**Background**

Owners of small private pools want the floor cleaned without a cable, a hose or a mains supply at the water's edge. We make pool equipment and sell it through DIY stores under several labels. We need a cordless pool cleaning robot: it runs on the pool floor, picks up leaves and sand, and is lifted out by a handle to be emptied.

**Goals**

- Clean flat floors of up to 50 m2, turning back at walls by itself.
- Run for about 50 minutes at 11.1 V and 30 W.
- Hold at least 2.5 L of debris and keep back grains of 0.2 mm.
- Let the owner empty and rinse it without tools.
- Cost no more than 45 euros to make, without charger. This is the entry model.

**Constraints**

- 50,000 a year.
- Water from 0.4 to 2 m deep, up to 28 C, chlorinated; sun on the pool's edge.
- Electrics to IPX8 at 2 m.
- The pump must not run out of water.
- A 12 mm test finger pushed into the water outlet must not touch moving blades.
- No more than 4 kg dry.
- It is caught from the edge with a hook on a pole. The handle must bear 80 N, the robot with water still in it, and most of that water must run out within 30 s.
- Our store carton is 400 x 400 x 200 mm inside. The owner may finish the assembly with a screwdriver.
- It charges from our 12.6 V, 1 A charger with a 5.5 x 2.5 mm barrel plug.
- We run moulding and assembly halls. Regular suppliers cover sheet metal, castings, machined and formed metal, rubber, textiles, springs, glass, printed packaging and electronics.

# The design

**One motor has to clean, drive and turn round**

The cost aim decides the layout. Driven wheels would need a second motor, a second reducer and more sealed shafts. The pump throws out water anyway, so I let its jet push the robot and leave every wheel free.

The nozzle is 36 x 20 mm. At a planned 117 L/min the water leaves at 2.7 m/s, and 1.95 kg/s x 2.7 m/s gives 5.3 N. At 12 m/min the body's own drag is about 1.3 N (22 Pa on 0.058 m2), so more than 3 N is left for the wheels and the handle.

To run back, the jet must change ends. Two pumps cost a second motor, and a powered valve needs an actuator and another seal. I make the jet duct itself turn about the pump's axis. The water's swirl always urges it one way, so it only needs something to hold it and let it go.

**The handle tells the duct where the wall is**

The hook asks for a tall arch, about 100 mm clear above the dome. It hinges across the travel direction, and water drag leans it back: about 24 Pa on 0.01 m2 at 0.15 m is 0.036 N m at 12 m/min. Two springs pull it upright. At a wall the drag ends and the handle rises.

Each handle support carries two pallets for one tooth on the duct. The tooth rests on the first until the handle leans 13 degrees, then on the second until it comes back to 10. Then the duct makes half a turn to the other support. The tooth holds roughly 0.06 N m at 72 mm, so under 1 N. Its back slopes both ways, so a pallet that meets it pushes it on. I expect this to trip from about 10 m/min, but friction decides, so it needs a pool test.

**Pump and reducer**

A 540-size can motor is cheap. At 2.7 A it gives about 0.014 N m at 12,800 rpm. Driving the impeller directly would put the seal lips at 4.7 m/s on a 7 mm shaft. A 12 to 60 tooth stage brings the shaft to 2,560 rpm and the lips to 0.94 m/s, and gives the 50 mm impeller the 0.065 N m it needs. At the 5 A limit the shaft gets 0.147 N m, or 6 N on a tooth. With a form factor of 0.4 that is about 3 MPa in the acetal gear, 6 mm wide at module 0.8. The pinion is brass. A 688 bearing locates the shaft and a 685 floats below it.

The shaft is 316 stainless, because hardenable grades would pit. The price is a soft track under the two lip seals.

**Keeping one can dry**

Only the motor block is sealed; everything else floods. Motor, pack, board, switch and socket share one round ABS housing under a lid. The 3 mm O-ring sits in a 2.2 mm groove, so it is squeezed 0.8 mm by eight screws, and water pressure helps to shut the lid. No wire leaves the block or crosses a joint. The motor's leads lie in a loop, so the housing can be lowered and unplugged. Two stainless studs in the floor sense water, and the board is to run the pump only while they are wet.

The motor loses about 11 W. An aluminium clip leads heat to the housing wall, and four notches in the tray's well draw water past it.

The block displaces about 0.8 L and weighs less than that water, and the plastics around it barely sink. Two steel blocks of 0.31 kg add about 5 N of weight under water. They are painted, and nylon washers keep the heads of the stainless screws off them.

**Tray, filter and wheels**

The tray has two 14 x 113 mm intakes, staggered to sweep 196 mm. Their 32 cm2 gives 0.6 m/s at full flow. Rubber flaps keep the dirt in when the pump stops. The same flap, hung upside down, shuts two screened drains of 28 cm2 in all: suction closes them, and the water's weight opens them. A flat 180 micrometre mesh, with its PP frame moulded on, lies across the top.

Two 83 mm wheels carry the robot. Two small wheels, 143 mm fore and aft, stand 1.5 mm higher. The jet pushes 139 mm above the floor, so it tips the robot onto the leading one, which alone steers. Set by hand to 0, 3 or 6 degrees, it gives a straight run or arcs of 2.7 or 1.4 m. A short pause of the pump each minute can reverse a robot that circles without meeting a wall.

**What 50,000 a year asks of the shapes**

That volume pays for steel moulds, so the large pieces are moulded with about 1 degree of draft and walls of 2 to 3 mm. The outer covers and the chassis are ASA, for the sun. The duct and the motor housing are ABS, the wheel bushes, forks and handle supports acetal, and the handle polycarbonate. Pins and studs are cold-headed stainless; rubber flaps, meshes and pads are die-cut. Motor, pack, switch, socket, bearings, seals and screws are bought.

**Assembly and emptying**

The pump shaft is built into the lid, then motor and mount, then the housing closes and is leak-tested. The block screws under the central cover. Handle supports, springs, duct, impeller and duct cover follow, then the outer covers, with their screws driven from below. The chassis gets ballast, wheels and flaps, then the filter and the upper half, and the latches are pinned on last. The owner adds the handle with two screws and pushes in the scrapers. To empty it, two latches swing out, the upper half lifts off and the filter lifts out.

**Check against the brief**

- 50 m2: to be tested. At 12 m/min, 196 mm covers it in 21 minutes without overlap; real paths overlap.
- Turning at walls: to be tested.
- 50 minutes: not shown yet. It takes 25 of the pack's nominal 28.9 Wh, but the diode in the charging path keeps the cells from filling, and the stop at low voltage leaves a rest. What remains must be worked out, and the pack enlarged if it is under 25 Wh.
- Debris: met. Under the filter are about 4.8 L, less 0.7 L for the well and 0.4 L for chutes, niches, drains and ballast, so about 3.7 L.
- 0.2 mm grains: to be tested. The 180 micrometre mesh holds them, but the frame's outer edge lies plastic on plastic between tray and cover, with no gasket. Small windows at the spring anchors and the duct's collar bypass it, but they draw from above, not from the floor. If grains pass the outer edge, it needs a foam ring like the inner one.
- Emptying without tools: to be tested. For the 80 N lift the latch hooks are 3.5 mm thick, about five times as stiff as at 2.05 mm, and the latches must still snap open and shut by hand.
- Cost: not costed. Parts and assembly must be priced against the 45 euros before moulds are ordered. The single motor, unpowered duct and free wheels serve it.
- Depth from 0.4 m: met. At 325 mm high it is covered.
- IPX8 at 2 m: to be tested. The lid between its screws and the soft shaft track are the places to watch. If the seals groove the track in an endurance run, the shaft needs a hard coating there.
- Heat at 28 C: to be tested. I estimate 80 C at the motor's can and 45 C round the pack. The air gap between clip and wall is the weak link.
- Chlorine and sun: to be tested on the coated ballast and the outer plastics.
- No dry running: not met yet. The probes tell when the robot is out of the pool, but they sit about 15 mm above the floor and the impeller at 130 mm. While it is lowered in or lifted out they can be wet with the pump in air, so the controller is to start the pump only after they have been wet for 20 s on end, time enough to lower the robot 2 m. It is also to stop the pump as soon as the motor's current drops, which it does when the impeller draws air; a short dry run on the way out remains until then. To end it, a probe must sit at the impeller's height, unless the buyer allows so short a run. The controller's program is still to be written, and before any robot is sold a pool test must set the threshold below the current with a clogged filter.
- Test finger: met. Three vanes leave slots no wider than 9.6 mm at their narrowest, against the finger's 12 mm.
- Mass: met, 3.6 kg against 4 kg.
- 80 N lift: to be tested. The latch hooks are the weak spot: each bears 20 N at 6.2 mm, but twice that if the robot hangs askew and one latch takes it all. Then 40 N x 6.2 mm is 248 N mm, and on a 6.7 x 3.5 mm section, with a modulus of 13.7 mm3, that is about 18 MPa. Hooks of 2.05 mm would see about 53 MPa. That is about where PC-ABS yields, and a robot that drops at the pool's edge can hurt someone. Before the moulds are released the lift must be tested.
- Draining in 30 s: to be tested. The grilles stand 5 mm above the tray's floor, so about 0.2 L stays in.
- Carton: met. The robot is 340 x 346 x 178 mm without its handle, which is 183 mm tall and stands in the 60 mm beside it.
- Charger: met. The socket takes its 5.5 x 2.5 mm plug and is rated 24 V, 5 A against 12.6 V, 1 A.

design.py (build123d, millimetres) builds the pieces and their assembly, and ends with product, the parts list, where each made piece names the folder of its shop programs. Its other words: bodies: what moves as one, the first standing still; joins: how the copies of a body hold; joints: a tree, each at 0 in the pose drawn; after: joints that move first; holds_by: the pair that keeps a setting, or hand, or load; loose: taken away before the rest moves; stops: copies that meet at the end of a range; couples: gears, screws, belts and cables; followers: pushed along until they touch; rolls: how it runs on the floor; springs: their two ends; cables: drawn only; order: each copy with the way it comes from, and how far; show: about six seconds of the product at work; along: threaded on before the wire is fixed; limbs: a latch, tab or flap that bends as part of its piece; yearly: how many are made in a year; spec: the ratings, loads, sizes and flows of such a product; turn: leaves its place by turning; drives: what moves each axis. Part 1 of 3:

FILE: design.py
"""Cordless pool-floor cleaner: one pump, a turning jet duct, and a handle that steps the duct half a turn at each wall."""
import functools
import math

from build123d import *


# ---------------------------------------------------------------- general
DRAFT = 1.0
WALL = 3.0  # chassis, central cover, motor block
SMALL_PILOT, SMALL_CLEAR, SMALL_BOSS = 2.3, 3.2, 6.4  # for 2.9 thread-forming screws
LARGE_PILOT, LARGE_CLEAR, LARGE_BOSS = 2.8, 3.8, 7.4  # for 3.5 thread-forming screws
PRESS, PIN_PRESS = 0.08, 0.04
SQUEEZE, SPIGOT = 0.2, 4.6  # flat rubber is squeezed by this share; a spigot stops the washer there
SMALL_WASHER, LARGE_WASHER = (3.2, 7, 0.5), (3.7, 11, 0.8)
COVE, SMALL_COVE, RIB_COVE = 1.5, 1, 0.7  # radii of inside corners: between walls, where room is short, and at the roots of ribs and blades
RING_POINTS, RING_PATCHES = 96, 12
SIDES = [Rot(0, 0, 0), Rot(0, 0, 180)]  # paired pieces repeat by half a turn

# ---------------------------------------------------------------- large wheels
AXLE_Z = 41.5
WHEEL_R, WHEEL_W, WHEEL_Y = 41.5, 25.5, 147.5  # WHEEL_Y: inner face
SPOKES, SPOKE_W, TREAD_GROOVES, TREAD_DOTS = 6, 4.2, 24, 12
SPOKE_LINE = [(7.5, 5.4), (12, 4.2), (18, 2), (25, -1.8), (32, -2.4), (38.5, 0)]
HUB_FLOOR, HUB_TOP, HUB_BORE = 11.5, 18, 20  # along the axle, from the inner face
BUSH_D, BUSH_BORE, BUSH_TAPER = 12.6, 8.3, 0.1
CAP_D = 25
FINGER_W, FINGER_Y, FINGER_BARB, BARB_BACK = 5, (8.3, 9.6), 0.7, 50  # the cap's two snap fingers; the barbs' sloping backs let it be prised off
PRY_NOTCH, PRY_ANGLE = (4, 1.2), 49  # width and depth, in the hub between two spokes
BOLT_SHOULDER, BOLT_D, BOLT_HEAD, BOLT_HEAD_H, BOLT_THREAD = 12.1, 8, 15, 4, 16
BOLT_BLANK, BOLT_KEY, BOLT_SOCKET = 5.35, 5, 3  # blank of the rolled M6 thread, hexagon key, socket depth
AXLE_PAD = (141.2, 145.6)  # inner and outer face of the chassis at the bolt
AXLE_WASHER = 1.6

# ---------------------------------------------------------------- chassis
TRAY_Z0, TRAY_Z1, TRAY_DRAFT = 10, 77, 1.5
TRAY_SIDE, TRAY_NOSE = (147, 144, 4.6), (156, 220, 2.3)  # half length, half width and fullness at the floor
NOSE_Y = 100  # the ends stand proud within this half width
WELL_R = 60  # opening for the motor block
INTAKE_X, INTAKE_Y, INTAKE_W, INTAKE_L, INTAKE_Z = 85, 41.5, 14, 113, 30
FLAP_SCREW_X, FLAP_SCREW_PITCH, INTAKE_T = 72.8, 42, 1
SCRAPER_X, SCRAPER_T, SCRAPER_GRIP, SCRAPER_FINGERS = 101, 3.0, 7, 8
BALLAST = (100, 31.75, 12.7)
BALLAST_Y, BALLAST_PITCH, BALLAST_HOLE, BALLAST_SINK = 119, 60, 8.2, 9
FILTER_Z, FILTER_LIP, FILTER_BORDER, FILTER_RIBS, MESH_T = 72.7, 1.6, 7, 12, 0.3
MESH_INSET = FILTER_LIP + 1.3  # from the tray's outer face
MESH_MARGIN = 3.8  # the mesh leaves this much of the inner hoop bare, for the gate
WELL_VENTS, WELL_VENT = 4, (8, 2)  # width and depth; they free the well's air and draw cooling water along the motor block, below the mesh
# Two screened drains on plinths: suction shuts their flaps, and the water's weight opens them when the robot is lifted
DRAIN_Y, DRAIN_Z, DRAIN_WINDOWS, DRAIN_BAR, DRAIN_BOSS, DRAIN_MESH = 73.5, 15, 8, 1.8, 10.5, (18, 119)

# ---------------------------------------------------------------- small wheels
ROLLER_X, ROLLER_R, ROLLER_W, ROLLER_PIN = 143, 17, 14, 4
ROLLER_LIFT = 1.5  # the robot rocks on its large wheels: the jet tips it onto the leading small wheel, which alone steers
ROLLER_Z = ROLLER_R + ROLLER_LIFT
NICHE_W, NICHE_MOUTH, NICHE_BACK, NICHE_Z = 19, 25, 110, 44
FORK_IN, FORK_OUT, FORK_TOP, FORK_PIVOT = 7.5, 11, 40.5, 8
FORK_FRONT, FORK_BACK, STOP_PEG = 13, 9, 4.2
FORK_PLAY, FORK_HEEL = 0.25, 2  # the fork's top clears the ceiling; the tongue seats it on a heel at its front and on its washer
STEER_STEPS = (0, 3, 6)
DETENT_R, DETENT_L, DETENT_DEPTH, DETENT_FLANK = 30, 3, 0.7, 38  # a ridge on the tongue, and a groove for each setting
TONGUE_W, TONGUE_T, TONGUE_BEND, TONGUE_PRELOAD = 6, 2.2, 4, 0.4  # as moulded, the ridge stands higher than its groove lets it

# ---------------------------------------------------------------- central cover
# Rings: half length, half width, fullness, height, radius of the arch over the wheels.
RIM_Z, DECK_Z, DECK_T, PLATFORM_Z = 47, 88, 2.7, 120
RIM_OUTSIDE = [(170.2, 165.8, 3.8, RIM_Z, 0), (169.5, 165, 3.8, 71, 56), (167.5, 163, 3.8, 75, 59), (158.5, 150.5, 4.2, 79.7, 63.7),
               (150, 145.5, 4.3, 79.7, 63.7), (147.5, 143.2, 4.3, 79.7, 0), (146, 142, 4.2, 79.7, 0), (140, 136, 3.9, DECK_Z, 0)]
RIM_INSIDE = [(167.3, 162.8, 3.8, RIM_Z, 0), (166.6, 162, 3.8, 70, 54.8), (165.5, 161, 3.8, 72.6, 56.5), (159.5, 150, 4.2, TRAY_Z1, 60.8),
              (153, 148.4, 4.3, TRAY_Z1, 60.8), (150, 146.1, 4.3, TRAY_Z1, 0), (144.5, 140.5, 4.2, TRAY_Z1, 0), (138.4, 134.4, 3.9, DECK_Z - DECK_T, 0)]
PLATFORM_R = 56
FENDER_R0, FENDER_R1, FENDER_Y, FENDER_Z, FENDER_NOTCH = 44, 52.5, 170, 51, 57
COVER_SCREWS = [(x, y, 128) for x in (-36, 36) for y in (-113, 113)] + [(x, 0, 108) for x in (-121, 121)]
DOME_SCREWS = [(x, y, 146) for x in (-64, 64) for y in (-54, 54)]
TOWER_FLOOR = 2.5

# ---------------------------------------------------------------- white cover
# Rings: half length, half width, fullness, height at the ends and at the middle, hump over the wheels and its width; SEAM has one height and the arch's radius, as the rim's rings.
SEAM = (155.4, 148.5, 4.3, 80, 64)
COVER_STEPS = [(155, 147, 4.2, 90, 97, 29, 49), (150.5, 139.5, 3.9, 92, 97, 31, 60), (145, 131, 2.8, 104, 136, 7, 57),
               (140, 121, 2.8, 108, 141, 6, 58), (134, 106, 2.9, 108.5, 141, 5, 59), (128.5, 85, 3.2, 121, 160, 0, 50)]
OPENING = (110.5, 76, 2.95, 127.4, 161.5)
COVER_WALL = 2.4
POCKET_Y0, POCKET_Y1, POCKET_Z, POCKET_X, POCKET_SLOPE = 84, 100, 132, 34.7, 23

# ---------------------------------------------------------------- top cover and outlet flaps
# Rings as above, and the slope of the skin there.
DOME = [(110, 74.5, 3, 134, 164.5, 55), (100, 66, 2.9, 145.5, 168, 38), (80, 51, 2.7, 157.5, 171.5, 24), (52, 32, 2.4, 169, 175.5, 15),
        (24, 14, 2.1, 175.9, 177.4, 7), (5, 3, 2, 178, 178, 0)]
DOME_WALL, DOME_LIP = 2.5, 1.2
RECESS_X, RECESS_L, RECESS_W, RECESS_Z, RECESS_SLOPE = 68, 44, 38, 131.3, 10
RECESS_CORNERS = (24, 10)  # front and back
RECESS_FLOOR = [(-66, 155), (-86, 145.4), (-104.5, RECESS_Z)]
FLAP_W, FLAP_T, FLAP_CORNER, FLAP_PIN = 36, 1.8, 2, 3
FLAP_BLOWN, FLAP_OPEN = 55, 118.5  # lifted by the jet, and by hand to its stop
FLAP_X, FLAP_Z, FLAP_TIP, SILL_Z, NOTCH_Z = -71.5, 149.3, -104.6, 129.2, 158
GUIDE_X, GUIDE_Z, GUIDE_T, GUIDE_SCREWS = (-99.6, -78.5), 129, 2, [(-84, -27), (-84, 27)]

# ---------------------------------------------------------------- handle and swing-plate supports
PIVOT_Z, LEAN, SWING = 125, 4, 52  # the legs meet the ends of their pockets
HANDLE_OUTSIDE = [(96, 31.2), (97, 72), (96.6, 101), (93.6, 133), (87.6, 159), (79, 174), (64.5, 186), (36, 196), (0, 199.5)]
HANDLE_INSIDE = [(85, 31.2), (84.3, 68), (82, 97), (75, 123), (62, 139.5), (44, 148.5), (22, 153.3), (0, 154.5)]
HANDLE_WEB, HANDLE_RIM, HANDLE_TOP_X, HANDLE_BEAD_X = 2.6, 2.4, 9.3, 3.8
LEG_RIM, LEG_TOP = 1.4, 133  # the rim is this much thicker in the legs, which bear on the stops
RIB_PITCH, RIB_FIRST, RIBS = 32, -20, 9  # ribs at 45 degrees
ARM_X, ARM_Y0, ARM_Y1, ARM_H, ARM_SCREW_H, ARM_BOSS = 6.5, 84.8, 96, 31, 21, 2
FOOT_LIP = (0.6, 1.6)  # width and height of the lip round the foot of each leg
TANG_X, TANG_Y, TANG_L, TANG_WEB = 8.8, 7, 15, 3.8
JOURNAL, SADDLE_Y, SADDLE_T = 8, (82.4, 98.5), 2.8
ARM_SLOT = 25  # half length, in the pocket's floor
# Pallets: radius of the face, its angles up from -x, and the corners of the back as radius and angle.
REST_PALLET = (22, -35, 4.5, [(15.5, -12)])
RUN_PALLET = (13, 29.5, 68, [(9.6, 60), (9.6, 55)])
PALLET_Y0, PALLET_Y1, PALLET_PLATE = 69, 77, 2.4
CRANK, CRANK_PIN, CRANK_HEAD, SPRING_Y = 14, 2.6, 3.9, 107
ANCHOR_Z, ANCHOR_D, ANCHOR_LIP = 90.5, 2.4, 0.9  # the bar for the spring's lower hook: its middle, its width and the lip at its end
SPRING_D, SPRING_WIRE, SPRING_COILS, SPRING_FREE = 5, 0.5, 18, 18.2  # 1.8 N upright and 4.3 N at the stops
# The hooks pass under the anchor and over the crank's pin; the spring's lengths run between the middles of their wire.
ANCHOR_AT, CRANK_AT = Vector(0, 0, ANCHOR_Z), (Pos(0, 0, PIVOT_Z) * Rot(0, -LEAN, 0) * Pos(0, 0, -CRANK)).position
SPRING_WAY = (CRANK_AT - ANCHOR_AT).normalized()
SPRING_FOOT, SPRING_TOP = ANCHOR_AT - SPRING_WAY * (ANCHOR_D + SPRING_WIRE) / 2, CRANK_AT + SPRING_WAY * (CRANK_PIN + SPRING_WIRE) / 2
SPRING_L = round((SPRING_TOP - SPRING_FOOT).length, 2)

# ---------------------------------------------------------------- latches
LATCH_Y, LATCH_Z, LATCH_PIN, LATCH_OPEN = 155, 43, 3, 35  # hinge
LUGS, LUG_PLAY, LATCH_PLAY = [(65, 68.5), (73.5, 77.5)], 0.5, 0.25  # each foot lies between two lugs
LATCH_T, LATCH_R0, LATCH_R1 = 2.5, 53.5, 62.5
LATCH_FOOT_X, LATCH_TOP_X, LATCH_Z0, LATCH_Z1, LATCH_HEEL, LATCH_TOE = 74, 63, 39.3, 80.45, 7, 5  # the top edge makes the hooks 3.5 thick, for the lift by the handle
LATCH_SHOULDER = [(58, LATCH_Z1), (53, 81.1), (48.5, 83)]
CATCH_X, CATCH_Y, CATCH_Z = (58.2, 61), 163.6, 76.8  # the pads that the hooks snap over
CATCH_RAMP, HOOK_LEAD = (166.7, 74.6), (1, 0.5)  # foot of the ramp before each pad, and the bevel under each hook's tip

# ---------------------------------------------------------------- jet duct and impeller
DUCT_Z0, DUCT_Z1, DUCT_WALL, NOZZLE_R = 127, 149, 2, 66
VOLUTE = [(-76, -18), (-56, -18), (-40, -18), (-29, -18.6), (-20, -22.8), (-9, -29), (6, -32), (22, -26), (34, -10), (36, 8),
          (26, 28), (8, 39), (-12, 39), (-30, 31), (-45, 22.6), (-60, 18.6), (-76, 18)]
VANE_X, VANE_Y = (-52, -40), (-8, 2, 12)  # straighten the jet and keep fingers from the impeller
DUCT_SCREWS = [(-22.8, -26), (40.2, 8.6), (-32.4, 34.6)]
EYE_D, COLLAR_D, COLLAR_PLAY = 36, 40, 0.3
TOOTH_R, TOOTH_X, TOOTH_W, TOOTH_Z, DUCT_ANGLE = 76, -15, 5, (121.7, 129.3), -5.7
TOOTH_MID = sum(TOOTH_Z) / 2  # the ridge of its back
DUCT_PIN, DUCT_BOSS_Z, DUCT_PIN_Z = 5, 156, 173
PIN_VENT, VENT_SLIT = 2.2, 1.2  # through the hollow pin the pump draws the air from under the dome's crown
IMPELLER_D, IMPELLER_Z0, IMPELLER_Z1, BLADES = 50, 130.3, 143.5, 5

# ---------------------------------------------------------------- motor block
POD_Z0, POD_Z1, POD_R, FLANGE_R = 16, 94, 56, 62
ORING_BORE, ORING_CORD, GROOVE_W, GROOVE_DEPTH = 113, 3, 4, 2.2
SKIRT_R, GASKET_BORE, GASKET_D, GASKET_T, GASKET_FITTED = 59.9, 115, 123.6, 2, 1.4  # the skirt presses a foam ring onto the filter's inner hoop
LID_SCREW_R, LID_EARS, EAR_W, EAR_H, LID_BOSS = 65, 8, 9.6, 6.5, 7
LID_RIB_H, LID_HOOP = 7, (56.6, 58.8)  # the hoop stands over the O-ring and keeps the lid flat between its screws
FIRST_EAR = 180 / LID_EARS
LID_SCREWS = [(LID_SCREW_R * math.cos(a), LID_SCREW_R * math.sin(a)) for a in (math.radians(FIRST_EAR + 360 * k / LID_EARS) for k in range(LID_EARS))]
POD_SCREW_R, POD_SCREW_ANGLES, HANGER_Z = 66, (45, 135, 225, 315), 112
POD_SCREWS = [(POD_SCREW_R * math.cos(a), POD_SCREW_R * math.sin(a)) for a in map(math.radians, POD_SCREW_ANGLES)]
# Two of the lid's posts put the bearings in line: the first is pressed into a round cup of the mount, the second into a slot that only keeps it from turning.
MOUNT_PILOTS, PILOT_H, PILOT_SLOT, MOUNT_CLEAR = [(0, -34), (0, 34)], 3.5, 1, 3.6  # PILOT_SLOT: longer than wide by this
MOUNT_SCREWS = [(26, -30), (26, 30), *MOUNT_PILOTS]
MOUNT_Z = 79  # the motor's face
MODULE, PINION_TEETH, GEAR_TEETH, SHIFT, BACKLASH = 0.8, 12, 60, 0.3, 0.08
RATIO = GEAR_TEETH / PINION_TEETH
MOTOR_X = MODULE * (PINION_TEETH + GEAR_TEETH) / 2
PINION_Z, PINION_W, PINION_BORE, GEAR_Z, GEAR_W = 84.5, 7.5, 3.15, 85.5, 6
SHAFT_D, SHAFT_TAIL, SHAFT_SEAT, SHAFT_COLLAR, SHAFT_FLAT = 6, 5, 8, 10, 2.5
SHAFT_Z0, SHAFT_Z1, COLLAR_Z, SHAFT_TAP = 78, 141, 92.5, 7
SEAT_FIT, END_PLAY, FLOAT_FIT = 0.005, 0.2, 0.02  # of the bearings: k5 on the shaft, play along it, and play round the lower one, which slides into the mount
PUNCH_HOLES, PUNCH_D, PUNCH_R = 3, 3, 7.6  # through these holes in the gear's web a punch reaches the upper bearing's outer ring
GATE_PAD = 3  # one beside the gear's hub between each two holes
BEARING_W, LOWER_BEARING, UPPER_BEARING = 5, (SHAFT_TAIL, 6.9, 11), (SHAFT_SEAT, 10.6, 16)  # 685 and 688: bore, inner ring, outside
# Two lip seals with grease between them; their track is thinner than the bearing's bore and thicker than the shaft's flatted end.
SEAL_Z, SEAL_D, SEAL_OD, SEAL_W, SEALS = 100.5, 7, 16, 5, 2
SEAL_TOP, TRACK_Z, TRACK_LEAD = SEAL_Z + SEALS * SEAL_W + 0.5, 111.5, 2
PACK_X, PACK = -37.7, (18.8, 56, 68)  # three 18650 cells side by side
GUARD_Z, GUARD_W, GUARD_T = 79, 44, 1.6  # the lid's wall between the pack and the gear
SINK_Z, SINK_L, SINK_T, SINK_PLAY = 31, 46, 2, 0.2  # a clip on the motor leads its heat to a shoe at the housing's wall
SINK_CLIP, SINK_SHOE, SINK_BOND = 125, 58, 0.15  # half angles, and the layer of heat-conducting glue between the clip and the can
PAD, PAD_FITTED = (14, 44, 3), 2
BOARD_X, BOARD_Z, BOARD = -20, 51.2, (56, 54, 1.6)
BOARD_PLUGS = {"battery": (15.5, 18), "switch": (17, 2), "motor": (17, -14), "charge": (-20, -19), "probes": (-7, -19)}
SWITCH_AT, SOCKET_AT, TETHER_AT = (8, 33), (10, -33), (-11, -33)
PROBES = [(3, -11), (3, 11)]
PROBE_D, PROBE_SHANK, PROBE_L, PROBE_HEAD, PROBE_HEAD_H, PROBE_SLOT = 4, 4, 14, 8.4, 2, 1  # a stud with a plain shank for the O-ring, and M3 for the lead's tag
PROBE_BLANK, PROBE_THREAD, PROBE_CORD, PROBE_GLAND, PROBE_BOSS_Z = 2.68, 7.5, 1.5, (6.4, 2), 24
TAG_RING, TAG_T, TAG_BEND, TAG_TAIL, TAG_W, TAG_ANGLE = 5.5, 0.3, 4.5, 6, 3, 45
PLUG_BORE, PLUG_BEAD, TETHER_T, SOCKET_Z = 23, 0.25, 1.5, 21  # the socket is sunk into the floor, so that its plug lies above the tray's underside
SOCKET_RING, SOCKET_GROOVE = (14, 1.5), (2.05, 1.15)  # O-ring under its flange; width and depth of the groove
SWITCH_WASHER, SWITCH_PAD = (19.1, 26, 1), 1.2  # the nut draws this washer down hard on the land inside the boot's groove
BOOT_T, BOOT_GROOVE, BOOT_DEPTH = 1, (10.7, 14.6), 1.6
MOTOR_D, MOTOR_BODY, MOTOR_CAP, MOTOR_TABS = 35.8, 50, 7, 6  # can motor of size 540
MOTOR_SHAFT, MOTOR_SHAFT_L, MOTOR_BOSS, MOTOR_BOSS_H, MOTOR_SCREW = 3.175, 13, 13, 4.5, 12.5
BUTTON_BARREL, BUTTON_FLATS, BUTTON_HEAD, BUTTON_D, BUTTON_DEPTH, BUTTON_TABS, BUTTON_TRAVEL = 19, 18, 22, 14.5, 30, 7, 2.5
SOCKET_HEAD, SOCKET_NECK, SOCKET_FLATS, SOCKET_LEN, SOCKET_TAGS = 19.5, 12, 11, 14, 4.5  # for a 5.5 x 2.5 barrel plug
NUT_PANEL = 2

UP, DOWN = (Align.CENTER, Align.CENTER, Align.MIN), (Align.CENTER, Align.CENTER, Align.MAX)


# ================================================================ shapes that several pieces share
def tan(degrees):
    return math.tan(math.radians(degrees))


def polar(r, degrees):
    return r * math.cos(math.radians(degrees)), r * math.sin(math.radians(degrees))


def post(x, y, root, tip, d, draft=0.6):
    """A round boss or core pin along z: d across at its tip, wider toward its root."""
    way = math.copysign(1, tip - root)
    plane = Plane((x, y, root), x_dir=(1, 0, 0), z_dir=(0, 0, way))
    if not draft:
        return Solid.make_cylinder(d / 2, abs(tip - root), plane)
    return Solid.make_cone(d / 2 + abs(tip - root) * tan(draft), d / 2, abs(tip - root), plane)


def rib(x0, x1, y0, y1, root, tip, draft=0.6):
    """A wall or core blade along z: x0 to x1 by y0 to y1 at its tip, wider toward its root."""
    more = abs(tip - root) * tan(draft)
    (x0, x1), (y0, y1) = sorted((x0, x1)), sorted((y0, y1))
    ends = [[(x0 - g, y0 - g, z), (x1 + g, y0 - g, z), (x1 + g, y1 + g, z), (x0 - g, y1 + g, z)] for g, z in ((more, root), (0, tip))]
    return Solid.make_loft([Wire.make_polygon(end) for end in ends], ruled=True)


def across(points, y0, y1):
    """The outline of (x, z) points, drawn out from y0 to y1."""
    return Solid.extrude(Face(Wire.make_polygon([(x, y0, z) for x, z in points])), (0, y1 - y0, 0))


def turned(points, angle=360):
    """The outline of (r, z) points, turned about z."""
    return Solid.revolve(Face(Wire.make_polygon([(r, 0, z) for r, z in points])), angle, Axis.Z)


def edges_at(shape, at, axis=Axis.Z):
    """The edges that lie in the plane across the axis at that place."""
    return [edge for edge in shape.edges() if all(abs(edge.position_at(t).dot(axis.direction) - at) < 0.001 for t in (0, 0.5, 1))]


def rounded(shape, at, r, axis=Axis.Z):
    """The shape with its edges in that plane rounded."""
    return shape.fillet(r, edges_at(shape, at, axis))


def footed(shape, z, r, way=1):
    """The shape with a cove where it rises from a face at z (way -1: hangs from it), on a pad that lies in that face's wall."""
    low, high = shape.bounding_box().min, shape.bounding_box().max
    pad = rib(low.X - r - 0.5, high.X + r + 0.5, low.Y - r - 0.5, high.Y + r + 0.5, z - way, z, 0)
    body = (shape + pad).solid()
    return body.fillet(r, [edge for edge in edges_at(body, z) if low.X - 0.2 < edge.center().X < high.X + 0.2 and low.Y - 0.2 < edge.center().Y < high.Y + 0.2])


def both(*shapes):
    return [shape.moved(side) for side in SIDES for shape in shapes]


def beside(points, distance):
    """The points of an open line, moved to its right."""
    out = []
    for k, (x, y) in enumerate(points):
        (x0, y0), (x1, y1) = points[max(k - 1, 0)], points[min(k + 1, len(points) - 1)]
        step = distance / math.hypot(x1 - x0, y1 - y0)
        out.append((x + (y1 - y0) * step, y - (x1 - x0) * step))
    return out


def closed_curve(points):
    """A smooth line through the points, shut by a straight one."""
    return Wire([Edge.make_spline(points), Edge.make_line(points[-1], points[0])])


def ring(a, b, n, z, z_mid=None, hump=0, width=50, arch=0):
    """Points round a rounded square that rises toward its middle; arch lifts it over the wheels."""
    points = []
    for k in range(RING_POINTS):
        t = 2 * math.pi * k / RING_POINTS
        t += 0.2 * math.sin(2 * t)
        r = (abs(math.cos(t)) ** n + abs(math.sin(t)) ** n) ** (-1 / n)
        x, y = a * r * math.cos(t), b * r * math.sin(t)
        high = z + ((z_mid or z) - z) * (1 - (x / a) ** 2) + hump * math.exp(-(x / width) ** 2)
        if arch:
            over, blend = AXLE_Z + math.sqrt(max(arch ** 2 - x ** 2, 0)), 10
            high = max(high, over) + max(blend - abs(high - over), 0) ** 2 / (4 * blend)
        points.append(Vector(x, y, high))
    return points


def between(first, second, share, lift=0):
    return [p + (q - p) * share + Vector(0, 0, lift) for p, q in zip(first, second)]


def level(points, z):
    return [Vector(p.X, p.Y, z) for p in points]


def straight(rings):
    return [list(pair) for pair in zip(rings, rings[1:])]


def softened(rings, size):
    """Straight runs from ring to ring, with each crease rounded over size."""
    runs, start = [], rings[0]
    for before, crease, after in zip(rings, rings[1:], rings[2:]):
        back, on = ([q + (p - q).normalized() * size for p, q in zip(other, crease)] for other in (before, after))
        runs += [[start, back], [back, between(between(back, on, 0.5), crease, 0.5), on]]
        start = on
    return runs + [[start, rings[-1]]]


def patches(points):
    """The smooth line through a ring's points, in equal parts."""
    count, step = len(points), len(points) // RING_PATCHES
    at = lambda k: points[k % count]
    heading = lambda k: ((at(k + 1) - at(k - 1)) * 8 - at(k + 2) + at(k - 2)) / 12
    return [Edge.make_spline([at(k + i) for i in range(step + 1)], [heading(k), heading(k + step)], parameters=list(range(step + 1)), scale=False)
            for k in range(step // 2, count, step)]


def sheets(runs):
    return [face for run in runs for face in Shell.make_loft([Wire(patches(points)) for points in run], ruled=len(run) == 2).faces()]


def skin(runs):
    """The solid inside runs of rings; flat lids shut the ends unless the last run returns to the first ring."""
    faces = sheets(runs)
    if runs[0][0] is not runs[-1][-1]:
        faces += [Face(Wire(patches(end))) for end in (runs[0][0], runs[-1][-1])]
    return Solid(Shell(faces))


def half_width(row, at, along_x=True):
    """How far the outline (a, b, n) reaches along x where y = at, or along y where x = at."""
    a, b, n = row[:3] if along_x else (row[1], row[0], row[2])
    return a * (1 - abs(at / b) ** n) ** (1 / n)


def gear_outline(teeth, shift):
    """Involute spur teeth, 20 degrees, with a tooth on +x."""
    pitch = MODULE * teeth / 2
    base, tip, root = pitch * math.cos(math.radians(20)), pitch + MODULE * (1 + shift), pitch - MODULE * (1.25 - shift)

    def half_angle(r):
        roll = math.acos(min(base / r, 1))
        at_pitch = (MODULE * (math.pi / 2 + 2 * shift * tan(20)) - BACKLASH) / (2 * pitch)
        return math.degrees(at_pitch + tan(20) - math.radians(20) - math.tan(roll) + roll)
    start, step, edges = max(base, root), 360 / teeth, []
    radii = [start + (tip - start) * k / 4 for k in range(5)]
    for k in range(teeth):
        rising, falling = ([polar(r, k * step + way * half_angle(r)) for r in radii] for way in (-1, 1))
        foot, next_foot = polar(root, k * step + half_angle(start)), polar(root, (k + 1) * step - half_angle(start))
        edges += [Edge.make_spline(rising), Edge.make_line(rising[-1], falling[-1]), Edge.make_spline(falling), Edge.make_line(foot, next_foot)]
        if start > root:
            edges += [Edge.make_line(falling[0], foot), Edge.make_line(polar(root, k * step - half_angle(start)), rising[0])]
    return Face(Wire(edges))


def flatted_bore(z0, z1, d, draft=0):
    """The hole for the pump shaft where it has a flat."""
    return post(0, 0, z0, z1, d, draft) & rib(-d, d / 2 - (SHAFT_D / 2 - SHAFT_FLAT), -d, d, z0, z1, draft)


# ================================================================ chassis
def tray_outline(inset, z):
    """The tray's wall at height z, moved in by inset."""
    grow = (z - TRAY_Z0) * tan(TRAY_DRAFT) - inset
    side, nose = [(a + grow, b + grow, n) for a, b, n in (TRAY_SIDE, TRAY_NOSE)]
    end = [(half_width(nose, y), y) for y in ((NOSE_Y + grow) * k / 4 for k in range(-4, 5))]
    a, b, n = side
    first = math.atan2((NOSE_Y + grow + 1.5) / b, half_width(side, NOSE_Y + grow + 1.5) / a)
    flank = []
    for k in range(21):
        c, s = polar(1, math.degrees(first + (math.pi - 2 * first) * k / 20))
        r = (abs(c) ** n + abs(s) ** n) ** (-1 / n)
        flank.append((a * r * c, b * r * s))
    runs = [[Vector(way * x, way * y, z) for x, y in run] for way in (1, -1) for run in (end, flank)]
    steps = [Edge.make_line(run[-1], after[0]) for run, after in zip(runs, runs[1:] + runs[:1])]
    return Wire([edge for run, step in zip(runs, steps) for edge in (Edge.make_spline(run), step)])


def tray_band(inset, z0, z1, lean=0):
    return Solid.make_loft([tray_outline(inset, z0), tray_outline(inset + lean, z1)], ruled=True)


INTAKE_FLAP = (FLAP_SCREW_X - 5.5, INTAKE_X + INTAKE_W / 2 + 3.5, INTAKE_L + 6)  # from x, to x, length
PORT_X = INTAKE_X - FLAP_SCREW_X  # from a flap's screws to the middle of its port
AT_DRAIN = Pos(0, -DRAIN_Y) * Rot(0, 0, -90)  # x runs from the flap's screws across its port


def niche(depth):
    """The room of the small wheel at +x, grown by depth; the corners of its back and ceiling are rounded."""
    nose, ends = TRAY_NOSE[0], []
    for z in (TRAY_Z0 - 1, NICHE_Z + depth):
        grow = depth - (z - TRAY_Z0 + 1) * tan(DRAFT)
        half = [(NICHE_BACK - grow, NICHE_W + grow, z), (nose - 8 - grow / 2, NICHE_W + grow, z), (nose + 6, NICHE_MOUTH + 7 + 1.5 * grow, z)]
        ends.append(Wire.make_polygon([(x, -y, z) for x, y, z in half] + half[::-1]))
    room = Solid.make_loft(ends, ruled=True)
    back = [edge for edge in room.edges() if edge.center().X < NICHE_BACK + 1 and TRAY_Z0 < edge.center().Z < NICHE_Z]
    return rounded(room.fillet(2 * COVE + depth, back), NICHE_Z + depth, SMALL_COVE + depth)


@functools.cache
def tub(depth):
    """The tray's body, depth under its outer face: 0 is the outside, WALL the room inside."""
    top, floor = TRAY_Z1 + bool(depth), TRAY_Z0 + depth
    through = lambda z: z - 0.5 * (depth < WALL) if depth else TRAY_Z1 + 2
    coved = lambda shape, r=SMALL_COVE: footed(shape, floor, r) if depth == WALL else shape  # what rises from the floor inside
    with BuildPart() as body:
        if depth == WALL:
            add(rounded(tray_band(depth, floor, top), floor, 2 * COVE))
        else:
            add(Solid.make_loft([tray_outline(depth + 2, floor), tray_outline(depth, floor + 2), tray_outline(depth, top)], ruled=True))
        add(coved(post(0, 0, TRAY_Z0 - 1, through(FILTER_Z), 2 * (WELL_R + depth - (through(FILTER_Z) - TRAY_Z0) * tan(DRAFT)), DRAFT), COVE), mode=Mode.SUBTRACT)
        add(both(coved(niche(depth), COVE)), mode=Mode.SUBTRACT)
        w, long = INTAKE_W / 2 + depth * 0.85, INTAKE_L / 2 + depth * 0.85
        add(both(coved(rib(INTAKE_X - w, INTAKE_X + w, INTAKE_Y - long, INTAKE_Y + long, TRAY_Z0 - 1, through(INTAKE_Z) if depth else INTAKE_Z + 1, DRAFT))), mode=Mode.SUBTRACT)
        w = SCRAPER_T / 2 + depth * 0.7
        add(both(coved(rib(SCRAPER_X - w, SCRAPER_X + w, INTAKE_Y - long, INTAKE_Y + long, TRAY_Z0 - 1, TRAY_Z0 + SCRAPER_GRIP + depth * 0.7))), mode=Mode.SUBTRACT)
        (x0, x1, long), room = INTAKE_FLAP, 0.8 + depth * 0.85
        plinth = rib(x0 - FLAP_SCREW_X - room, x1 - FLAP_SCREW_X + room, -long / 2 - room, long / 2 + room, TRAY_Z0 - 1, DRAIN_Z + depth, DRAFT)
        add(both((coved(plinth) if depth else rounded(plinth, DRAIN_Z, RIB_COVE)).moved(AT_DRAIN)), mode=Mode.SUBTRACT)
    return body.part


FLAP_SCREWS = [(FLAP_SCREW_X, INTAKE_Y + k * FLAP_SCREW_PITCH) for k in (-1, 0, 1)]
BALLAST_SCREWS = [(way * BALLAST_PITCH / 2, -BALLAST_Y) for way in (-1, 1)]
BALLAST_TOP = TRAY_Z0 + WALL + BALLAST[2]
FROM_SIDE = Rot(90, 0, 0)  # features drawn along z stand out toward -y; their y is the height
FLAP_SEAT = INTAKE_Z + INTAKE_T * (1 - SQUEEZE)
DRAIN_SCREWS = [(k * FLAP_SCREW_PITCH, -DRAIN_Y) for k in (-1, 0, 1)]
DRAIN_SEAT = DRAIN_Z - INTAKE_T * (1 - SQUEEZE)
HEEL_TOP = 3.5  # half the height of a latch's foot
LATCH_STOP_Z = LATCH_Z + LATCH_HEEL * math.sin(math.radians(LATCH_OPEN)) + HEEL_TOP * math.cos(math.radians(LATCH_OPEN))


def hinge_bore(way, d, long=15):
    """The hole for one of a latch's pins."""
    return Solid.make_cylinder(d / 2, long, Plane((way * (LUGS[0][0] - 1), LATCH_Z, LATCH_Y), z_dir=(way, 0, 0)))


def well_vents():
    """Notches in the top of the well's wall."""
    notch = rib(WELL_R - 3, WELL_R + 4, -WELL_VENT[0] / 2, WELL_VENT[0] / 2, FILTER_Z + 1, FILTER_Z - WELL_VENT[1], 3)
    return [notch.moved(Rot(0, 0, 360 * k / WELL_VENTS)) for k in range(WELL_VENTS)]


def detent_ridge(long):
    """Lies along x on the ceiling of the small wheel's niche; its flanks ride out of a groove under a hand's twist."""
    top, foot = 0.1, 0.1 + (DETENT_DEPTH + 0.2) * tan(DETENT_FLANK)
    outline = [(-foot, NICHE_Z - 0.2), (foot, NICHE_Z - 0.2), (top, NICHE_Z + DETENT_DEPTH), (-top, NICHE_Z + DETENT_DEPTH)]
    return across(outline, -long / 2, long / 2).moved(Pos(DETENT_R, 0) * Rot(0, 0, 90))


@functools.cache
def make_chassis():
    floor = TRAY_Z0 + WALL
    with BuildPart() as chassis:
        add(tub(0))
        # Pad for the wheel bolt, lugs for the latch's pins, and stops for its heels
        add(both(post(0, AXLE_Z, AXLE_PAD[0] + 2, AXLE_PAD[1], 18, 5).moved(FROM_SIDE)))
        for way in (-1, 1):
            lugs = [rib(way * x0, way * x1, LATCH_Z - 4.4, LATCH_STOP_Z + 3.5, 141, LATCH_Y + 4) - hinge_bore(way, LATCH_PIN - PIN_PRESS) for x0, x1 in LUGS]
            span = way * (LUGS[0][1] - 1), way * (LUGS[1][0] + 1)
            stop = rib(*span, LATCH_STOP_Z + 0.06, LATCH_STOP_Z + 3, 141, LATCH_Y - 1)
            rest = rib(*span, LATCH_Z - HEEL_TOP - 2, LATCH_Z - HEEL_TOP - 0.15, 141, LATCH_Y - 3)
            add(both(*[shape.moved(FROM_SIDE) for shape in (*lugs, rest, stop)]))
        add(tub(WALL), mode=Mode.SUBTRACT)
        add(tray_band(FILTER_LIP, FILTER_Z, TRAY_Z1 + 1), mode=Mode.SUBTRACT)  # seat of the filter
        add(both(rib(-7, 7, -AXLE_PAD[0] - 1.5, -AXLE_PAD[0] - 0.07, floor + 3, AXLE_Z + 7, 0.5)))  # seat of the nut
        add(both(post(0, AXLE_Z, AXLE_PAD[1] + 1, AXLE_PAD[0] - 1, 6.2, 0).moved(FROM_SIDE)), mode=Mode.SUBTRACT)
        for x, y in FLAP_SCREWS:
            add(both(post(x, y, floor - 1, INTAKE_Z, LARGE_BOSS), post(x, y, INTAKE_Z, FLAP_SEAT, SPIGOT)))
            add(both(post(x, y, FLAP_SEAT, floor, SMALL_PILOT - 0.24)), mode=Mode.SUBTRACT)
        for x, y in BALLAST_SCREWS:
            add(both(post(x, y, floor - 1, BALLAST_TOP - 0.2, LARGE_BOSS)))
            add(both(post(x, y, BALLAST_TOP, floor - 0.5, LARGE_PILOT - 0.2)), mode=Mode.SUBTRACT)
        add(well_vents(), mode=Mode.SUBTRACT)
        # Grille of each drain, and bosses for its flap's screws
        pitch = (INTAKE_L + DRAIN_BAR) / DRAIN_WINDOWS
        window = rib(PORT_X - INTAKE_W / 2, PORT_X + INTAKE_W / 2, (DRAIN_BAR - pitch) / 2, (pitch - DRAIN_BAR) / 2, DRAIN_Z, DRAIN_Z + WALL, 0)
        add(both(*[window.moved(AT_DRAIN * Pos(0, (k + 0.5 - DRAIN_WINDOWS / 2) * pitch)) for k in range(DRAIN_WINDOWS)]), mode=Mode.SUBTRACT)
        for x, y in DRAIN_SCREWS:
            add(both(post(x, y, DRAIN_Z + 1, DRAIN_Z + DRAIN_BOSS, SMALL_BOSS - 0.6), post(x, y, DRAIN_Z, DRAIN_SEAT, SPIGOT)))
            add(both(post(x, y, DRAIN_SEAT, DRAIN_Z + DRAIN_BOSS - 1.6, SMALL_PILOT - 0.1)), mode=Mode.SUBTRACT)
        # Pivot of the wheel support, a groove and a tick for each setting, and a stop at each end
        add(both(post(-ROLLER_X, 0, NICHE_Z - 1, NICHE_Z + WALL + 1, FORK_PIVOT + 0.3, 0)), mode=Mode.SUBTRACT)
        for angle in STEER_STEPS:
            tick = (ROLLER_X - NICHE_BACK) * tan(angle)
            groove = detent_ridge(DETENT_L + 0.8).moved(Pos(-ROLLER_X, 0) * Rot(0, 0, angle))
            add(both(groove, rib(1 - NICHE_BACK, 5 - NICHE_BACK, tick - 0.35, tick + 0.35, TRAY_Z0 - 1, TRAY_Z0 + 0.4, 5)), mode=Mode.SUBTRACT)
        for angle, way in ((STEER_STEPS[0], -1), (STEER_STEPS[-1], 1)):
            peg = post(FORK_BACK - 2, way * (FORK_OUT + STOP_PEG / 2 + 0.08), NICHE_Z + 1, FORK_TOP, STOP_PEG)
            add(both(peg.moved(Pos(-ROLLER_X, 0) * Rot(0, 0, angle))))
    return chassis.part


def make_ballast():
    with BuildPart() as ballast:
        Box(*BALLAST, align=UP)
        with GridLocations(BALLAST_PITCH, 0, 2, 1):
            Cylinder(BALLAST_HOLE / 2, BALLAST[2], align=UP, mode=Mode.SUBTRACT)
        chamfer(ballast.edges().filter_by(GeomType.CIRCLE).group_by(Axis.Z)[-1], (BALLAST_SINK - BALLAST_HOLE) / 2)  # the coat stays whole round a broken edge
    return ballast.part


def make_intake_flap():
    x0, x1, long = INTAKE_FLAP
    with BuildPart() as flap:
        with BuildSketch():
            with Locations(((x0 + x1) / 2 - FLAP_SCREW_X, 0)):
                RectangleRounded(x1 - x0, long, 3)
            with GridLocations(0, FLAP_SCREW_PITCH, 1, 3):
                Circle(SPIGOT / 2 + 0.1, mode=Mode.SUBTRACT)
        extrude(amount=INTAKE_T)
    return flap.part


def make_drain_mesh():
    with BuildPart() as mesh:
        with BuildSketch():
            RectangleRounded(*DRAIN_MESH, 2)
        extrude(amount=MESH_T)
    return mesh.part


def make_scraper():
    """Lies flat: x along the intake, y up from the floor of the pool. Two thin fins on each side fold over and grip the groove."""
    long, top, neck, core, fin = INTAKE_L + 0.3, TRAY_Z0 + SCRAPER_GRIP, SCRAPER_T / 2, SCRAPER_T / 2 - 0.4, SCRAPER_T / 2 + 0.35
    tip = ROLLER_LIFT * SCRAPER_X / ROLLER_X + 0.3  # just clear of the floor when the robot has tipped toward it
    with BuildPart() as scraper:
        with BuildSketch(Plane.YZ):
            fins = [corner for y in (top - 4, top - 1.9) for corner in ((y, core), (y + 0.05, fin), (y + 0.6, fin), (y + 0.9, core))]
            half = [(tip, 0.45), (TRAY_Z0 - 2, 0.8), (TRAY_Z0 - 1, neck), (TRAY_Z0 + 1, neck), (TRAY_Z0 + 1.6, core), *fins, (top, core - 0.2)]
            Polygon(*[(y, -z) for y, z in half], *half[::-1], align=None)
        extrude(amount=long / 2, both=True)
        with GridLocations(long / SCRAPER_FINGERS, 0, SCRAPER_FINGERS - 1, 1):
            Box(1.5, 2 * (TRAY_Z0 - 3), 5, mode=Mode.SUBTRACT)
    return scraper.part


FILTER_BORE = POD_R + (TRAY_Z1 - POD_Z0) * tan(DRAFT) + 0.4


@functools.cache
def make_mesh():
    with BuildPart() as mesh:
        with BuildSketch():
            add(Face(tray_outline(MESH_INSET, FILTER_Z)).moved(Pos(0, 0, -FILTER_Z)))
            Circle(FILTER_BORE + MESH_MARGIN, mode=Mode.SUBTRACT)
        extrude(amount=MESH_T)
    return mesh.part


@functools.cache
def make_filter_frame(mesh_room=True):
    high, inset = TRAY_Z1 - FILTER_Z, FILTER_LIP + 0.3
    band = lambda a, z0, z1, lean: tray_band(a, FILTER_Z + z0, FILTER_Z + z1, lean).moved(Pos(0, 0, -FILTER_Z))
    with BuildPart() as frame:
        add(band(inset, 0, high, 0.25))
        windows = band(inset + FILTER_BORDER, -0.5, high + 0.5, -0.1)
        bars = [rib(FILTER_BORE, 200, -1.2, 1.2, -1, high, 2).moved(Rot(0, 0, 360 * (k + 0.5) / FILTER_RIBS)) for k in range(FILTER_RIBS)]
        hoops = [turned([(r0 - 0.15, -1), (r1 + 0.15, -1), (r1, high), (r0, high)]) for r0, r1 in ((FILTER_BORE - 1, FILTER_BORE + FILTER_BORDER), (106, 108.4))]
        add(windows.cut(*bars, *hoops), mode=Mode.SUBTRACT)
        add(post(0, 0, high + 1, -1, 2 * FILTER_BORE, 2), mode=Mode.SUBTRACT)
        if mesh_room:
            add(make_mesh(), mode=Mode.SUBTRACT)
    return frame.part


# ================================================================ wheels
def spoke(root, tip):
    wires = []
    for z, w in ((root, SPOKE_W / 2 + 0.1), (tip, SPOKE_W / 2 - 0.1)):
        right, left = ([(x, y, z) for x, y in beside(SPOKE_LINE, way * w)] for way in (1, -1))
        wires.append(Wire([Edge.make_spline(right), Edge.make_line(right[-1], left[-1]), Edge.make_spline(left[::-1]), Edge.make_line(left[0], right[0])]))
    return Solid.make_loft(wires, ruled=True)


WHEEL_PARTING = HUB_FLOOR - 2.5


def finger_window():
    """In the hub's floor, for one of the cap's fingers."""
    return rib(-FINGER_W / 2 - 0.25, FINGER_W / 2 + 0.25, FINGER_Y[0] - 0.6, FINGER_Y[1] + 0.08, 1, HUB_FLOOR)


@functools.cache
def make_wheel():
    """z runs outward along the axle from the inner face."""
    r, w, mid = WHEEL_R, WHEEL_W, WHEEL_PARTING
    with BuildPart() as wheel:
        with PolarLocations(0, SPOKES):
            add(spoke(mid, w - 1))
        add(turned([(0, mid - 1), (BUSH_D / 2 + 1, mid - 1), (BUSH_D / 2 + 1, HUB_TOP), (CAP_D / 2 + 0.5, HUB_TOP), (27, w - 2.5), (r - 2, w - 1.2), (r - 2, w), (0, w)]), mode=Mode.SUBTRACT)  # dish
        with BuildSketch(Plane.XZ):
            with BuildLine():
                Polyline((r - 3.2, w), (r - 4.6, w), (r - 4.8, w - 4), (r - 4.95, mid), (r - 4.2, mid), (r - 3.8, 0), (r - 1.5, 0), (r - 0.4, 1.5), (r, mid), (r - 0.5, w - 6))
                TangentArc((r - 0.5, w - 6), (r - 3.2, w), tangent=(-0.5, w - 6 - mid))
            make_face()
            Polygon((BUSH_D / 2 + BUSH_TAPER, 2), (BUSH_D / 2 + 2.3, 2), (BUSH_D / 2 + 2.45, mid), (CAP_D / 2 - 0.1, mid), (CAP_D / 2 - 0.3, HUB_TOP), (BUSH_D / 2, HUB_TOP),
                    (BUSH_D / 2, HUB_FLOOR), align=None)
        revolve(axis=Axis.Z)
        b = HUB_BORE / 2  # room for the bolt's head, and seat of the cap
        add(turned([(0, HUB_FLOOR), (b + 0.1, HUB_FLOOR), (b + 0.2, HUB_TOP - 0.5), (b + 0.7, HUB_TOP + 0.1), (0, HUB_TOP + 0.1)]), mode=Mode.SUBTRACT)
        add(both(finger_window()), mode=Mode.SUBTRACT)
        wide, deep = PRY_NOTCH
        add(rib(b - 1, CAP_D / 2 + 0.5, -wide / 2, wide / 2, HUB_TOP + 0.1, HUB_TOP - deep, 3).moved(Rot(0, 0, PRY_ANGLE)), mode=Mode.SUBTRACT)
        with PolarLocations(0, TREAD_DOTS, start_angle=180 / TREAD_GROOVES):
            add(post(r - 2.3, 0, w + 0.5, w - 1.7, 1.2, 5), mode=Mode.SUBTRACT)
        with PolarLocations(0, TREAD_GROOVES):
            add(rib(r - 0.75, r + 2, -0.6, 0.6, w, mid + 2, 2), mode=Mode.SUBTRACT)
        with PolarLocations(0, TREAD_GROOVES, start_angle=180 / TREAD_GROOVES):
            add(rib(r - 0.75, r + 2, -0.6, 0.6, -1, mid - 1, 2), mode=Mode.SUBTRACT)
    return wheel.part


def make_inner_wheel_cover():
    """The wheel's bearing bush, with a disc that shuts the wheel's back."""
    bore, out, disc = BUSH_BORE / 2, (BUSH_D + PRESS) / 2, WHEEL_R - 4.2
    with BuildPart() as cover:
        with BuildSketch(Plane.XZ):
            Polygon((bore + 0.3, 0), (disc, 0), (disc - 0.1, 2), (out + BUSH_TAPER, 2), (out + 0.005, HUB_FLOOR - 0.5), (out - 0.4, HUB_FLOOR), (bore + 0.3, HUB_FLOOR),
                    (bore + 0.06, HUB_FLOOR - 0.3), (bore, HUB_FLOOR / 2), (bore + 0.06, 0.3), align=None)
        revolve(axis=Axis.Z)
    return cover.part

def make_outer_wheel_cover():
    """The hub cap; z = 0 lies on the hub."""
    b, ledge, (y0, y1) = HUB_BORE / 2, WHEEL_PARTING - HUB_TOP - 0.1, FINGER_Y
    with BuildPart() as cap:
        with BuildSketch(Plane.XZ):
            with BuildLine():
                Polyline((0, 0.9), (b, 0), (CAP_D / 2, 0), (CAP_D / 2 - 0.1, 0.9), (CAP_D / 2 - 0.9, 1.7))
                TangentArc((0, 3), (CAP_D / 2 - 0.9, 1.7), tangent=(1, 0))
                Line((0, 3), (0, 0.9))
            make_face()
        revolve(axis=Axis.Z)
        crest = ledge - FINGER_BARB / tan(BARB_BACK)
        hook = [(y0 - 0.6, 0.6), (y0 + 0.05, crest - 2), (y1 - 0.3, crest - 2), (y1 + FINGER_BARB, crest - 0.4), (y1 + FINGER_BARB, crest), (y1, ledge), (y1, 0.6)]
        add(both(across(hook, -FINGER_W, FINGER_W).moved(Rot(0, 0, 90)) & rib(-FINGER_W / 2 + 0.1, FINGER_W / 2 - 0.1, 0, CAP_D, 1, ledge - 3)))
    return cap.part


def make_bolt():
    """Shoulder bolt, M6; z = 0 is the shoulder's face."""
    top = BOLT_SHOULDER + BOLT_HEAD_H
    with BuildPart() as bolt:
        add(turned([(0, -BOLT_THREAD), (2.3, -BOLT_THREAD), (3, -BOLT_THREAD + 0.7), (3, -1.5), (BOLT_BLANK / 2, -1.5), (BOLT_BLANK / 2, 0), (BOLT_D / 2, 0), (BOLT_D / 2, BOLT_SHOULDER),
                    (BOLT_HEAD / 2, BOLT_SHOULDER), (BOLT_HEAD / 2, top - 0.5), (BOLT_HEAD / 2 - 0.5, top), (0, top)]))
        with BuildSketch(Plane.XY.offset(top)):
            RegularPolygon(BOLT_KEY / 2, 6, major_radius=False)
        extrude(amount=-BOLT_SOCKET, mode=Mode.SUBTRACT)
    return bolt.part


@functools.cache
def make_wheel_support():
    """Fork with a detent tongue; z is the steering axis and +x points to the robot's middle."""
    with BuildPart() as fork:
        add(rib(-FORK_FRONT, FORK_BACK, -FORK_OUT, FORK_OUT, FORK_TOP, NICHE_Z - FORK_PLAY, 1))
        add(rib(0.2 - FORK_FRONT, FORK_HEEL - FORK_FRONT, 1 - FORK_OUT, FORK_OUT - 1, NICHE_Z - 1, NICHE_Z, 1))  # heel
        for way in (-1, 1):
            cheek = rib(-FORK_FRONT + 0.5, FORK_BACK - 0.5, way * (FORK_IN + 0.3), way * (FORK_OUT - 0.3), FORK_TOP, ROLLER_Z - FORK_FRONT, 0.6)
            nose = Solid.make_cylinder(FORK_FRONT - 0.4, 4 * FORK_OUT, Plane((0, -2 * FORK_OUT, ROLLER_Z), z_dir=(0, 1, 0)))
            add(cheek - (rib(-20, 20, -20, 20, 0, ROLLER_Z - 1, 0) - nose))
        add(post(0, 0, NICHE_Z - 1, NICHE_Z + WALL, FORK_PIVOT))
        add(post(0, 0, FORK_TOP + 1, FORK_TOP - 4.2, LARGE_BOSS))
        add(rib(FORK_BACK - 1, DETENT_R + DETENT_L / 2, -TONGUE_W / 2, TONGUE_W / 2, FORK_TOP, FORK_TOP + TONGUE_T, 0))
        add([rib(DETENT_R - DETENT_L / 2, DETENT_R + DETENT_L / 2, -1, 1, FORK_TOP + 1, NICHE_Z - 0.2 + TONGUE_PRELOAD, 0), detent_ridge(DETENT_L).moved(Pos(0, 0, TONGUE_PRELOAD))])
        add(post(0, 0, NICHE_Z + WALL + 1, FORK_TOP - 3, LARGE_PILOT - 0.1), mode=Mode.SUBTRACT)
        with Locations((0, 0, ROLLER_Z)):
            Cylinder((ROLLER_PIN - PIN_PRESS) / 2, 3 * FORK_OUT, rotation=(90, 0, 0), mode=Mode.SUBTRACT)
    return fork.part


def make_small_wheel():
    r, w, bore = ROLLER_R, ROLLER_W / 2, ROLLER_PIN / 2 + 0.1  # a close bore, so that it runs true on its pin
    half = [(r, 0), (r - 0.25, w - 1.6), (r - 1.3, w - 0.4), (r - 2.6, w - 0.4), (r - 2.9, 1.3), (4.6, 1.3), (4.4, w), (bore + 0.4, w), (bore + 0.06, w - 0.3), (bore, 0)]
    with BuildPart() as wheel:
        with BuildSketch(Plane.XZ):
            Polygon(*half, *[(x, -z) for x, z in half[-2:0:-1]], align=None)
        revolve(axis=Axis.Z)
    return wheel.part


WHEEL_SHAFT_L = 2 * FORK_OUT


def pin_profile(d, long, head=None):
    """A headed pin: the head stands on z = 0, the shank points down."""
    r = (head or 1.7 * d) / 2
    return [(0, -long), (d / 2 - 0.4, -long), (d / 2, -long + 0.7), (d / 2, 0), (r, 0), (r, 0.9), (r - 0.4, 1.3), (0, 1.3)]


def make_wheel_shaft():
    with BuildPart() as shaft:
        add(turned(pin_profile(ROLLER_PIN, WHEEL_SHAFT_L)))
    return shaft.part


# ================================================================ central cover
def tower(x, y, top, depth):
    """A hollow post; its screw goes in from below."""
    return post(x, y, DECK_Z - 1 - depth, top - depth * TOWER_FLOOR / WALL, 11.6 - 1.4 * depth, 0.8)


def fender(depth):
    """The lip round the near wheel, or with a depth the room in it."""
    r, back = FENDER_R1 - depth, FENDER_Y - (14 if depth else 6.5)
    barrel = Solid.make_cylinder(r, 16, Plane((0, -back, AXLE_Z), z_dir=(0, -1, 0)))
    return barrel & rib(-70, 70, -FENDER_Y + depth + 0.6, -150, FENDER_Z - 3 * depth, AXLE_Z + FENDER_R1 + 1, DRAFT)


def onto_deck(rings, size):
    """Runs from ring to ring that round each crease, and the last one onto the level deck."""
    return softened([*rings, [Vector(0, 0, p.Z) for p in rings[-1]]], size)[:-1]


def platform(depth):
    """The cone that carries the motor block and the duct; two hollows clear the pallets."""
    hollow = rib(-20 - depth, 20 + depth, -2 * PALLET_Y1, -PALLET_Y0 + 1.5 + depth, PLATFORM_Z + 1, PIVOT_Z - REST_PALLET[0] - 1.5 - depth, DRAFT)
    cone = post(0, 0, DECK_Z - 1 - depth, PLATFORM_Z - depth, 2 * (PLATFORM_R - 0.4 * depth), 45)
    return rounded(cone, PLATFORM_Z - depth, 2 * COVE + WALL - depth).cut(*both(hollow))


def rim_rings(rows):
    return [ring(*row[:4], arch=row[4]) for row in rows]


def wheel_opening(grow=0):
    arch = Solid.make_cylinder(FENDER_R0 + grow, 90, Plane((0, -155, AXLE_Z), z_dir=(0, -1, 0)))
    return arch + rib(-FENDER_NOTCH - grow, FENDER_NOTCH + grow, -245, -155, 20, FENDER_Z + grow, 3)


def anchor_window():
    """The mould forms the underside of a spring's anchor through this, and it is no larger than that asks."""
    return rib(-ANCHOR_D / 2 - 0.2, ANCHOR_D / 2 + 0.2, -SPRING_Y - 2.4, -SPRING_Y + 1, DECK_Z - WALL - 1, ANCHOR_Z + 0.3, 2)


def spring_anchor():
    """A bar with a round underside and a lip at its end."""
    r, root, end = ANCHOR_D / 2, SPRING_Y - 2, SPRING_Y + 2.2
    bar = [post(0, ANCHOR_Z, root, end, ANCHOR_D, 0), post(0, ANCHOR_Z - ANCHOR_LIP, end - 1.4, end, ANCHOR_D, 0)]
    return [*[shape.moved(FROM_SIDE) for shape in bar], rib(-r, r, -end, 1.4 - end, ANCHOR_Z, ANCHOR_Z - ANCHOR_LIP, 0)]


def saddle():
    """Two cheeks that carry the near swing-plate support, and the web between them; they take the handle's load, so their roots are coved."""
    inner, outer = (rib(-11, 11, -y - SADDLE_T / 2, -y + SADDLE_T / 2, DECK_Z - 1, PIVOT_Z) for y in SADDLE_Y)
    web = rib(-1, 1, -SADDLE_Y[1], -SADDLE_Y[0], DECK_Z - 1, PIVOT_Z - 9)
    frame = inner.fuse(web, outer).solid()
    frame = frame.fillet(SMALL_COVE, [edge for edge in frame.edges() if abs(edge.center().X) < 2 and edge.bounding_box().size.Z > 9])
    return footed(frame, DECK_Z, COVE)


def catch_pad(way):
    """A rib up the rim, with a ramp that lifts the latch's hook onto the pad."""
    y, z = CATCH_RAMP
    outline = [(y + (z - RIM_Z) * tan(0.6), RIM_Z), (y, z), (CATCH_Y, CATCH_Z), (CATCH_Y - 4.6, CATCH_Z), (CATCH_Y - 4.6, CATCH_Z - 2), (CATCH_Y - 1.6, CATCH_Z - 4), (CATCH_Y, RIM_Z)]
    return (across(outline, way * 50, way * 70) & rib(100, 200, way * CATCH_X[0], way * CATCH_X[1], RIM_Z, CATCH_Z)).moved(Rot(0, 0, 90))


def journal_bore():
    return post(0, PIVOT_Z, SADDLE_Y[0] - 3, SADDLE_Y[1] + 3, JOURNAL + 0.3, 0).moved(FROM_SIDE)


def tray_guides():
    """Ribs in the rim that lead the tray to its place."""
    low, grow, guides = RIM_Z + 13, (TRAY_Z1 - TRAY_Z0) * tan(TRAY_DRAFT) + 0.3, []
    mid = [[(p + q) / 2 for p, q in zip(*rows)] for rows in zip(RIM_OUTSIDE[1:4], RIM_INSIDE[1:4])]
    for (a, b, n), at, along_x in ((TRAY_NOSE, 50, True), (TRAY_SIDE, 90, False)):
        near = half_width((a + grow, b + grow, n), at - 1, along_x)
        wall = [(half_width(row, at, along_x), row[3]) for row in mid]
        outline = [(near + 1.5, low), (wall[0][0], low), *wall[:2], (near, TRAY_Z1 + 0.8), (near, low + 9)]
        for y in (-at, at):
            guide = across(outline, y - 2, y + 2) & rib(100, 200, y - 0.8, y + 0.8, TRAY_Z1 + 2, low - 1, DRAFT)
            guides.append(guide.moved(Rot(0, 0, 0 if along_x else 90)))
    return both(*guides)


@functools.cache
def make_central_cover():
    lid_top, bore = POD_Z1 + WALL, COLLAR_D / 2 + COLLAR_PLAY
    outside, inside, towers = rim_rings(RIM_OUTSIDE), rim_rings(RIM_INSIDE), COVER_SCREWS + DOME_SCREWS
    with BuildPart() as cover:
        under = [run[::-1] for run in onto_deck(inside[-2:], COVE)[::-1]]
        add(skin(under + straight([*inside[-2::-1], outside[0]]) + softened(outside[:4], 1.2) + straight(outside[3:6]) + onto_deck(outside[5:], 0.8)))
        # Platform with the duct's bearing collar, towers, and the saddles of the swing-plate supports
        saddles = [saddle(), rib(-1.5, 1.5, -SPRING_Y + 1.2, -SADDLE_Y[1], DECK_Z - 1, ANCHOR_Z + 2, DRAFT)]
        posts = [footed(tower(x, y, z, 0), DECK_Z, COVE) for x, y, z in COVER_SCREWS] + [tower(x, y, z, 0) for x, y, z in DOME_SCREWS]
        posts += [post(x, y, lid_top, HANGER_Z, LARGE_BOSS) for x, y in POD_SCREWS]
        add([platform(0), post(0, 0, PLATFORM_Z - 1, DUCT_Z0 - 0.05, COLLAR_D + 5.5, DRAFT)])
        for z, r in ((DECK_Z, 2 * COVE), (PLATFORM_Z, COVE)):
            fillet(min(edges_at(cover, z), key=lambda edge: edge.length if edge.is_closed else math.inf), r)
        add([*both(*saddles), *posts])
        # Lips round the wheels, pads that the latches snap over, and guides for the tray
        add(both(fender(0), catch_pad(-1), catch_pad(1)) + tray_guides())
        hangers = [post(x, y, PLATFORM_Z, lid_top, LARGE_BOSS) for x, y in POD_SCREWS]
        add(platform(WALL).cut(*hangers).fuse(*[tower(x, y, z, WALL) for x, y, z in towers]), mode=Mode.SUBTRACT)
        add(both(fender(2.5) + wheel_opening(), anchor_window()), mode=Mode.SUBTRACT)
        add(both(*spring_anchor()))
        add([turned([(0, PLATFORM_Z - 4), (bore + 2, PLATFORM_Z - 4), (bore, PLATFORM_Z - 2), (bore + 0.08, DUCT_Z0 - 0.5), (bore + 0.6, DUCT_Z0), (0, DUCT_Z0)]),
             *both(journal_bore()), *[post(x, y, lid_top, lid_top + 12, LARGE_PILOT - 0.2) for x, y in POD_SCREWS],
             *[post(x, y, z + 1, z - TOWER_FLOOR - 1, LARGE_CLEAR, 0) for x, y, z in towers]], mode=Mode.SUBTRACT)
    return cover.part
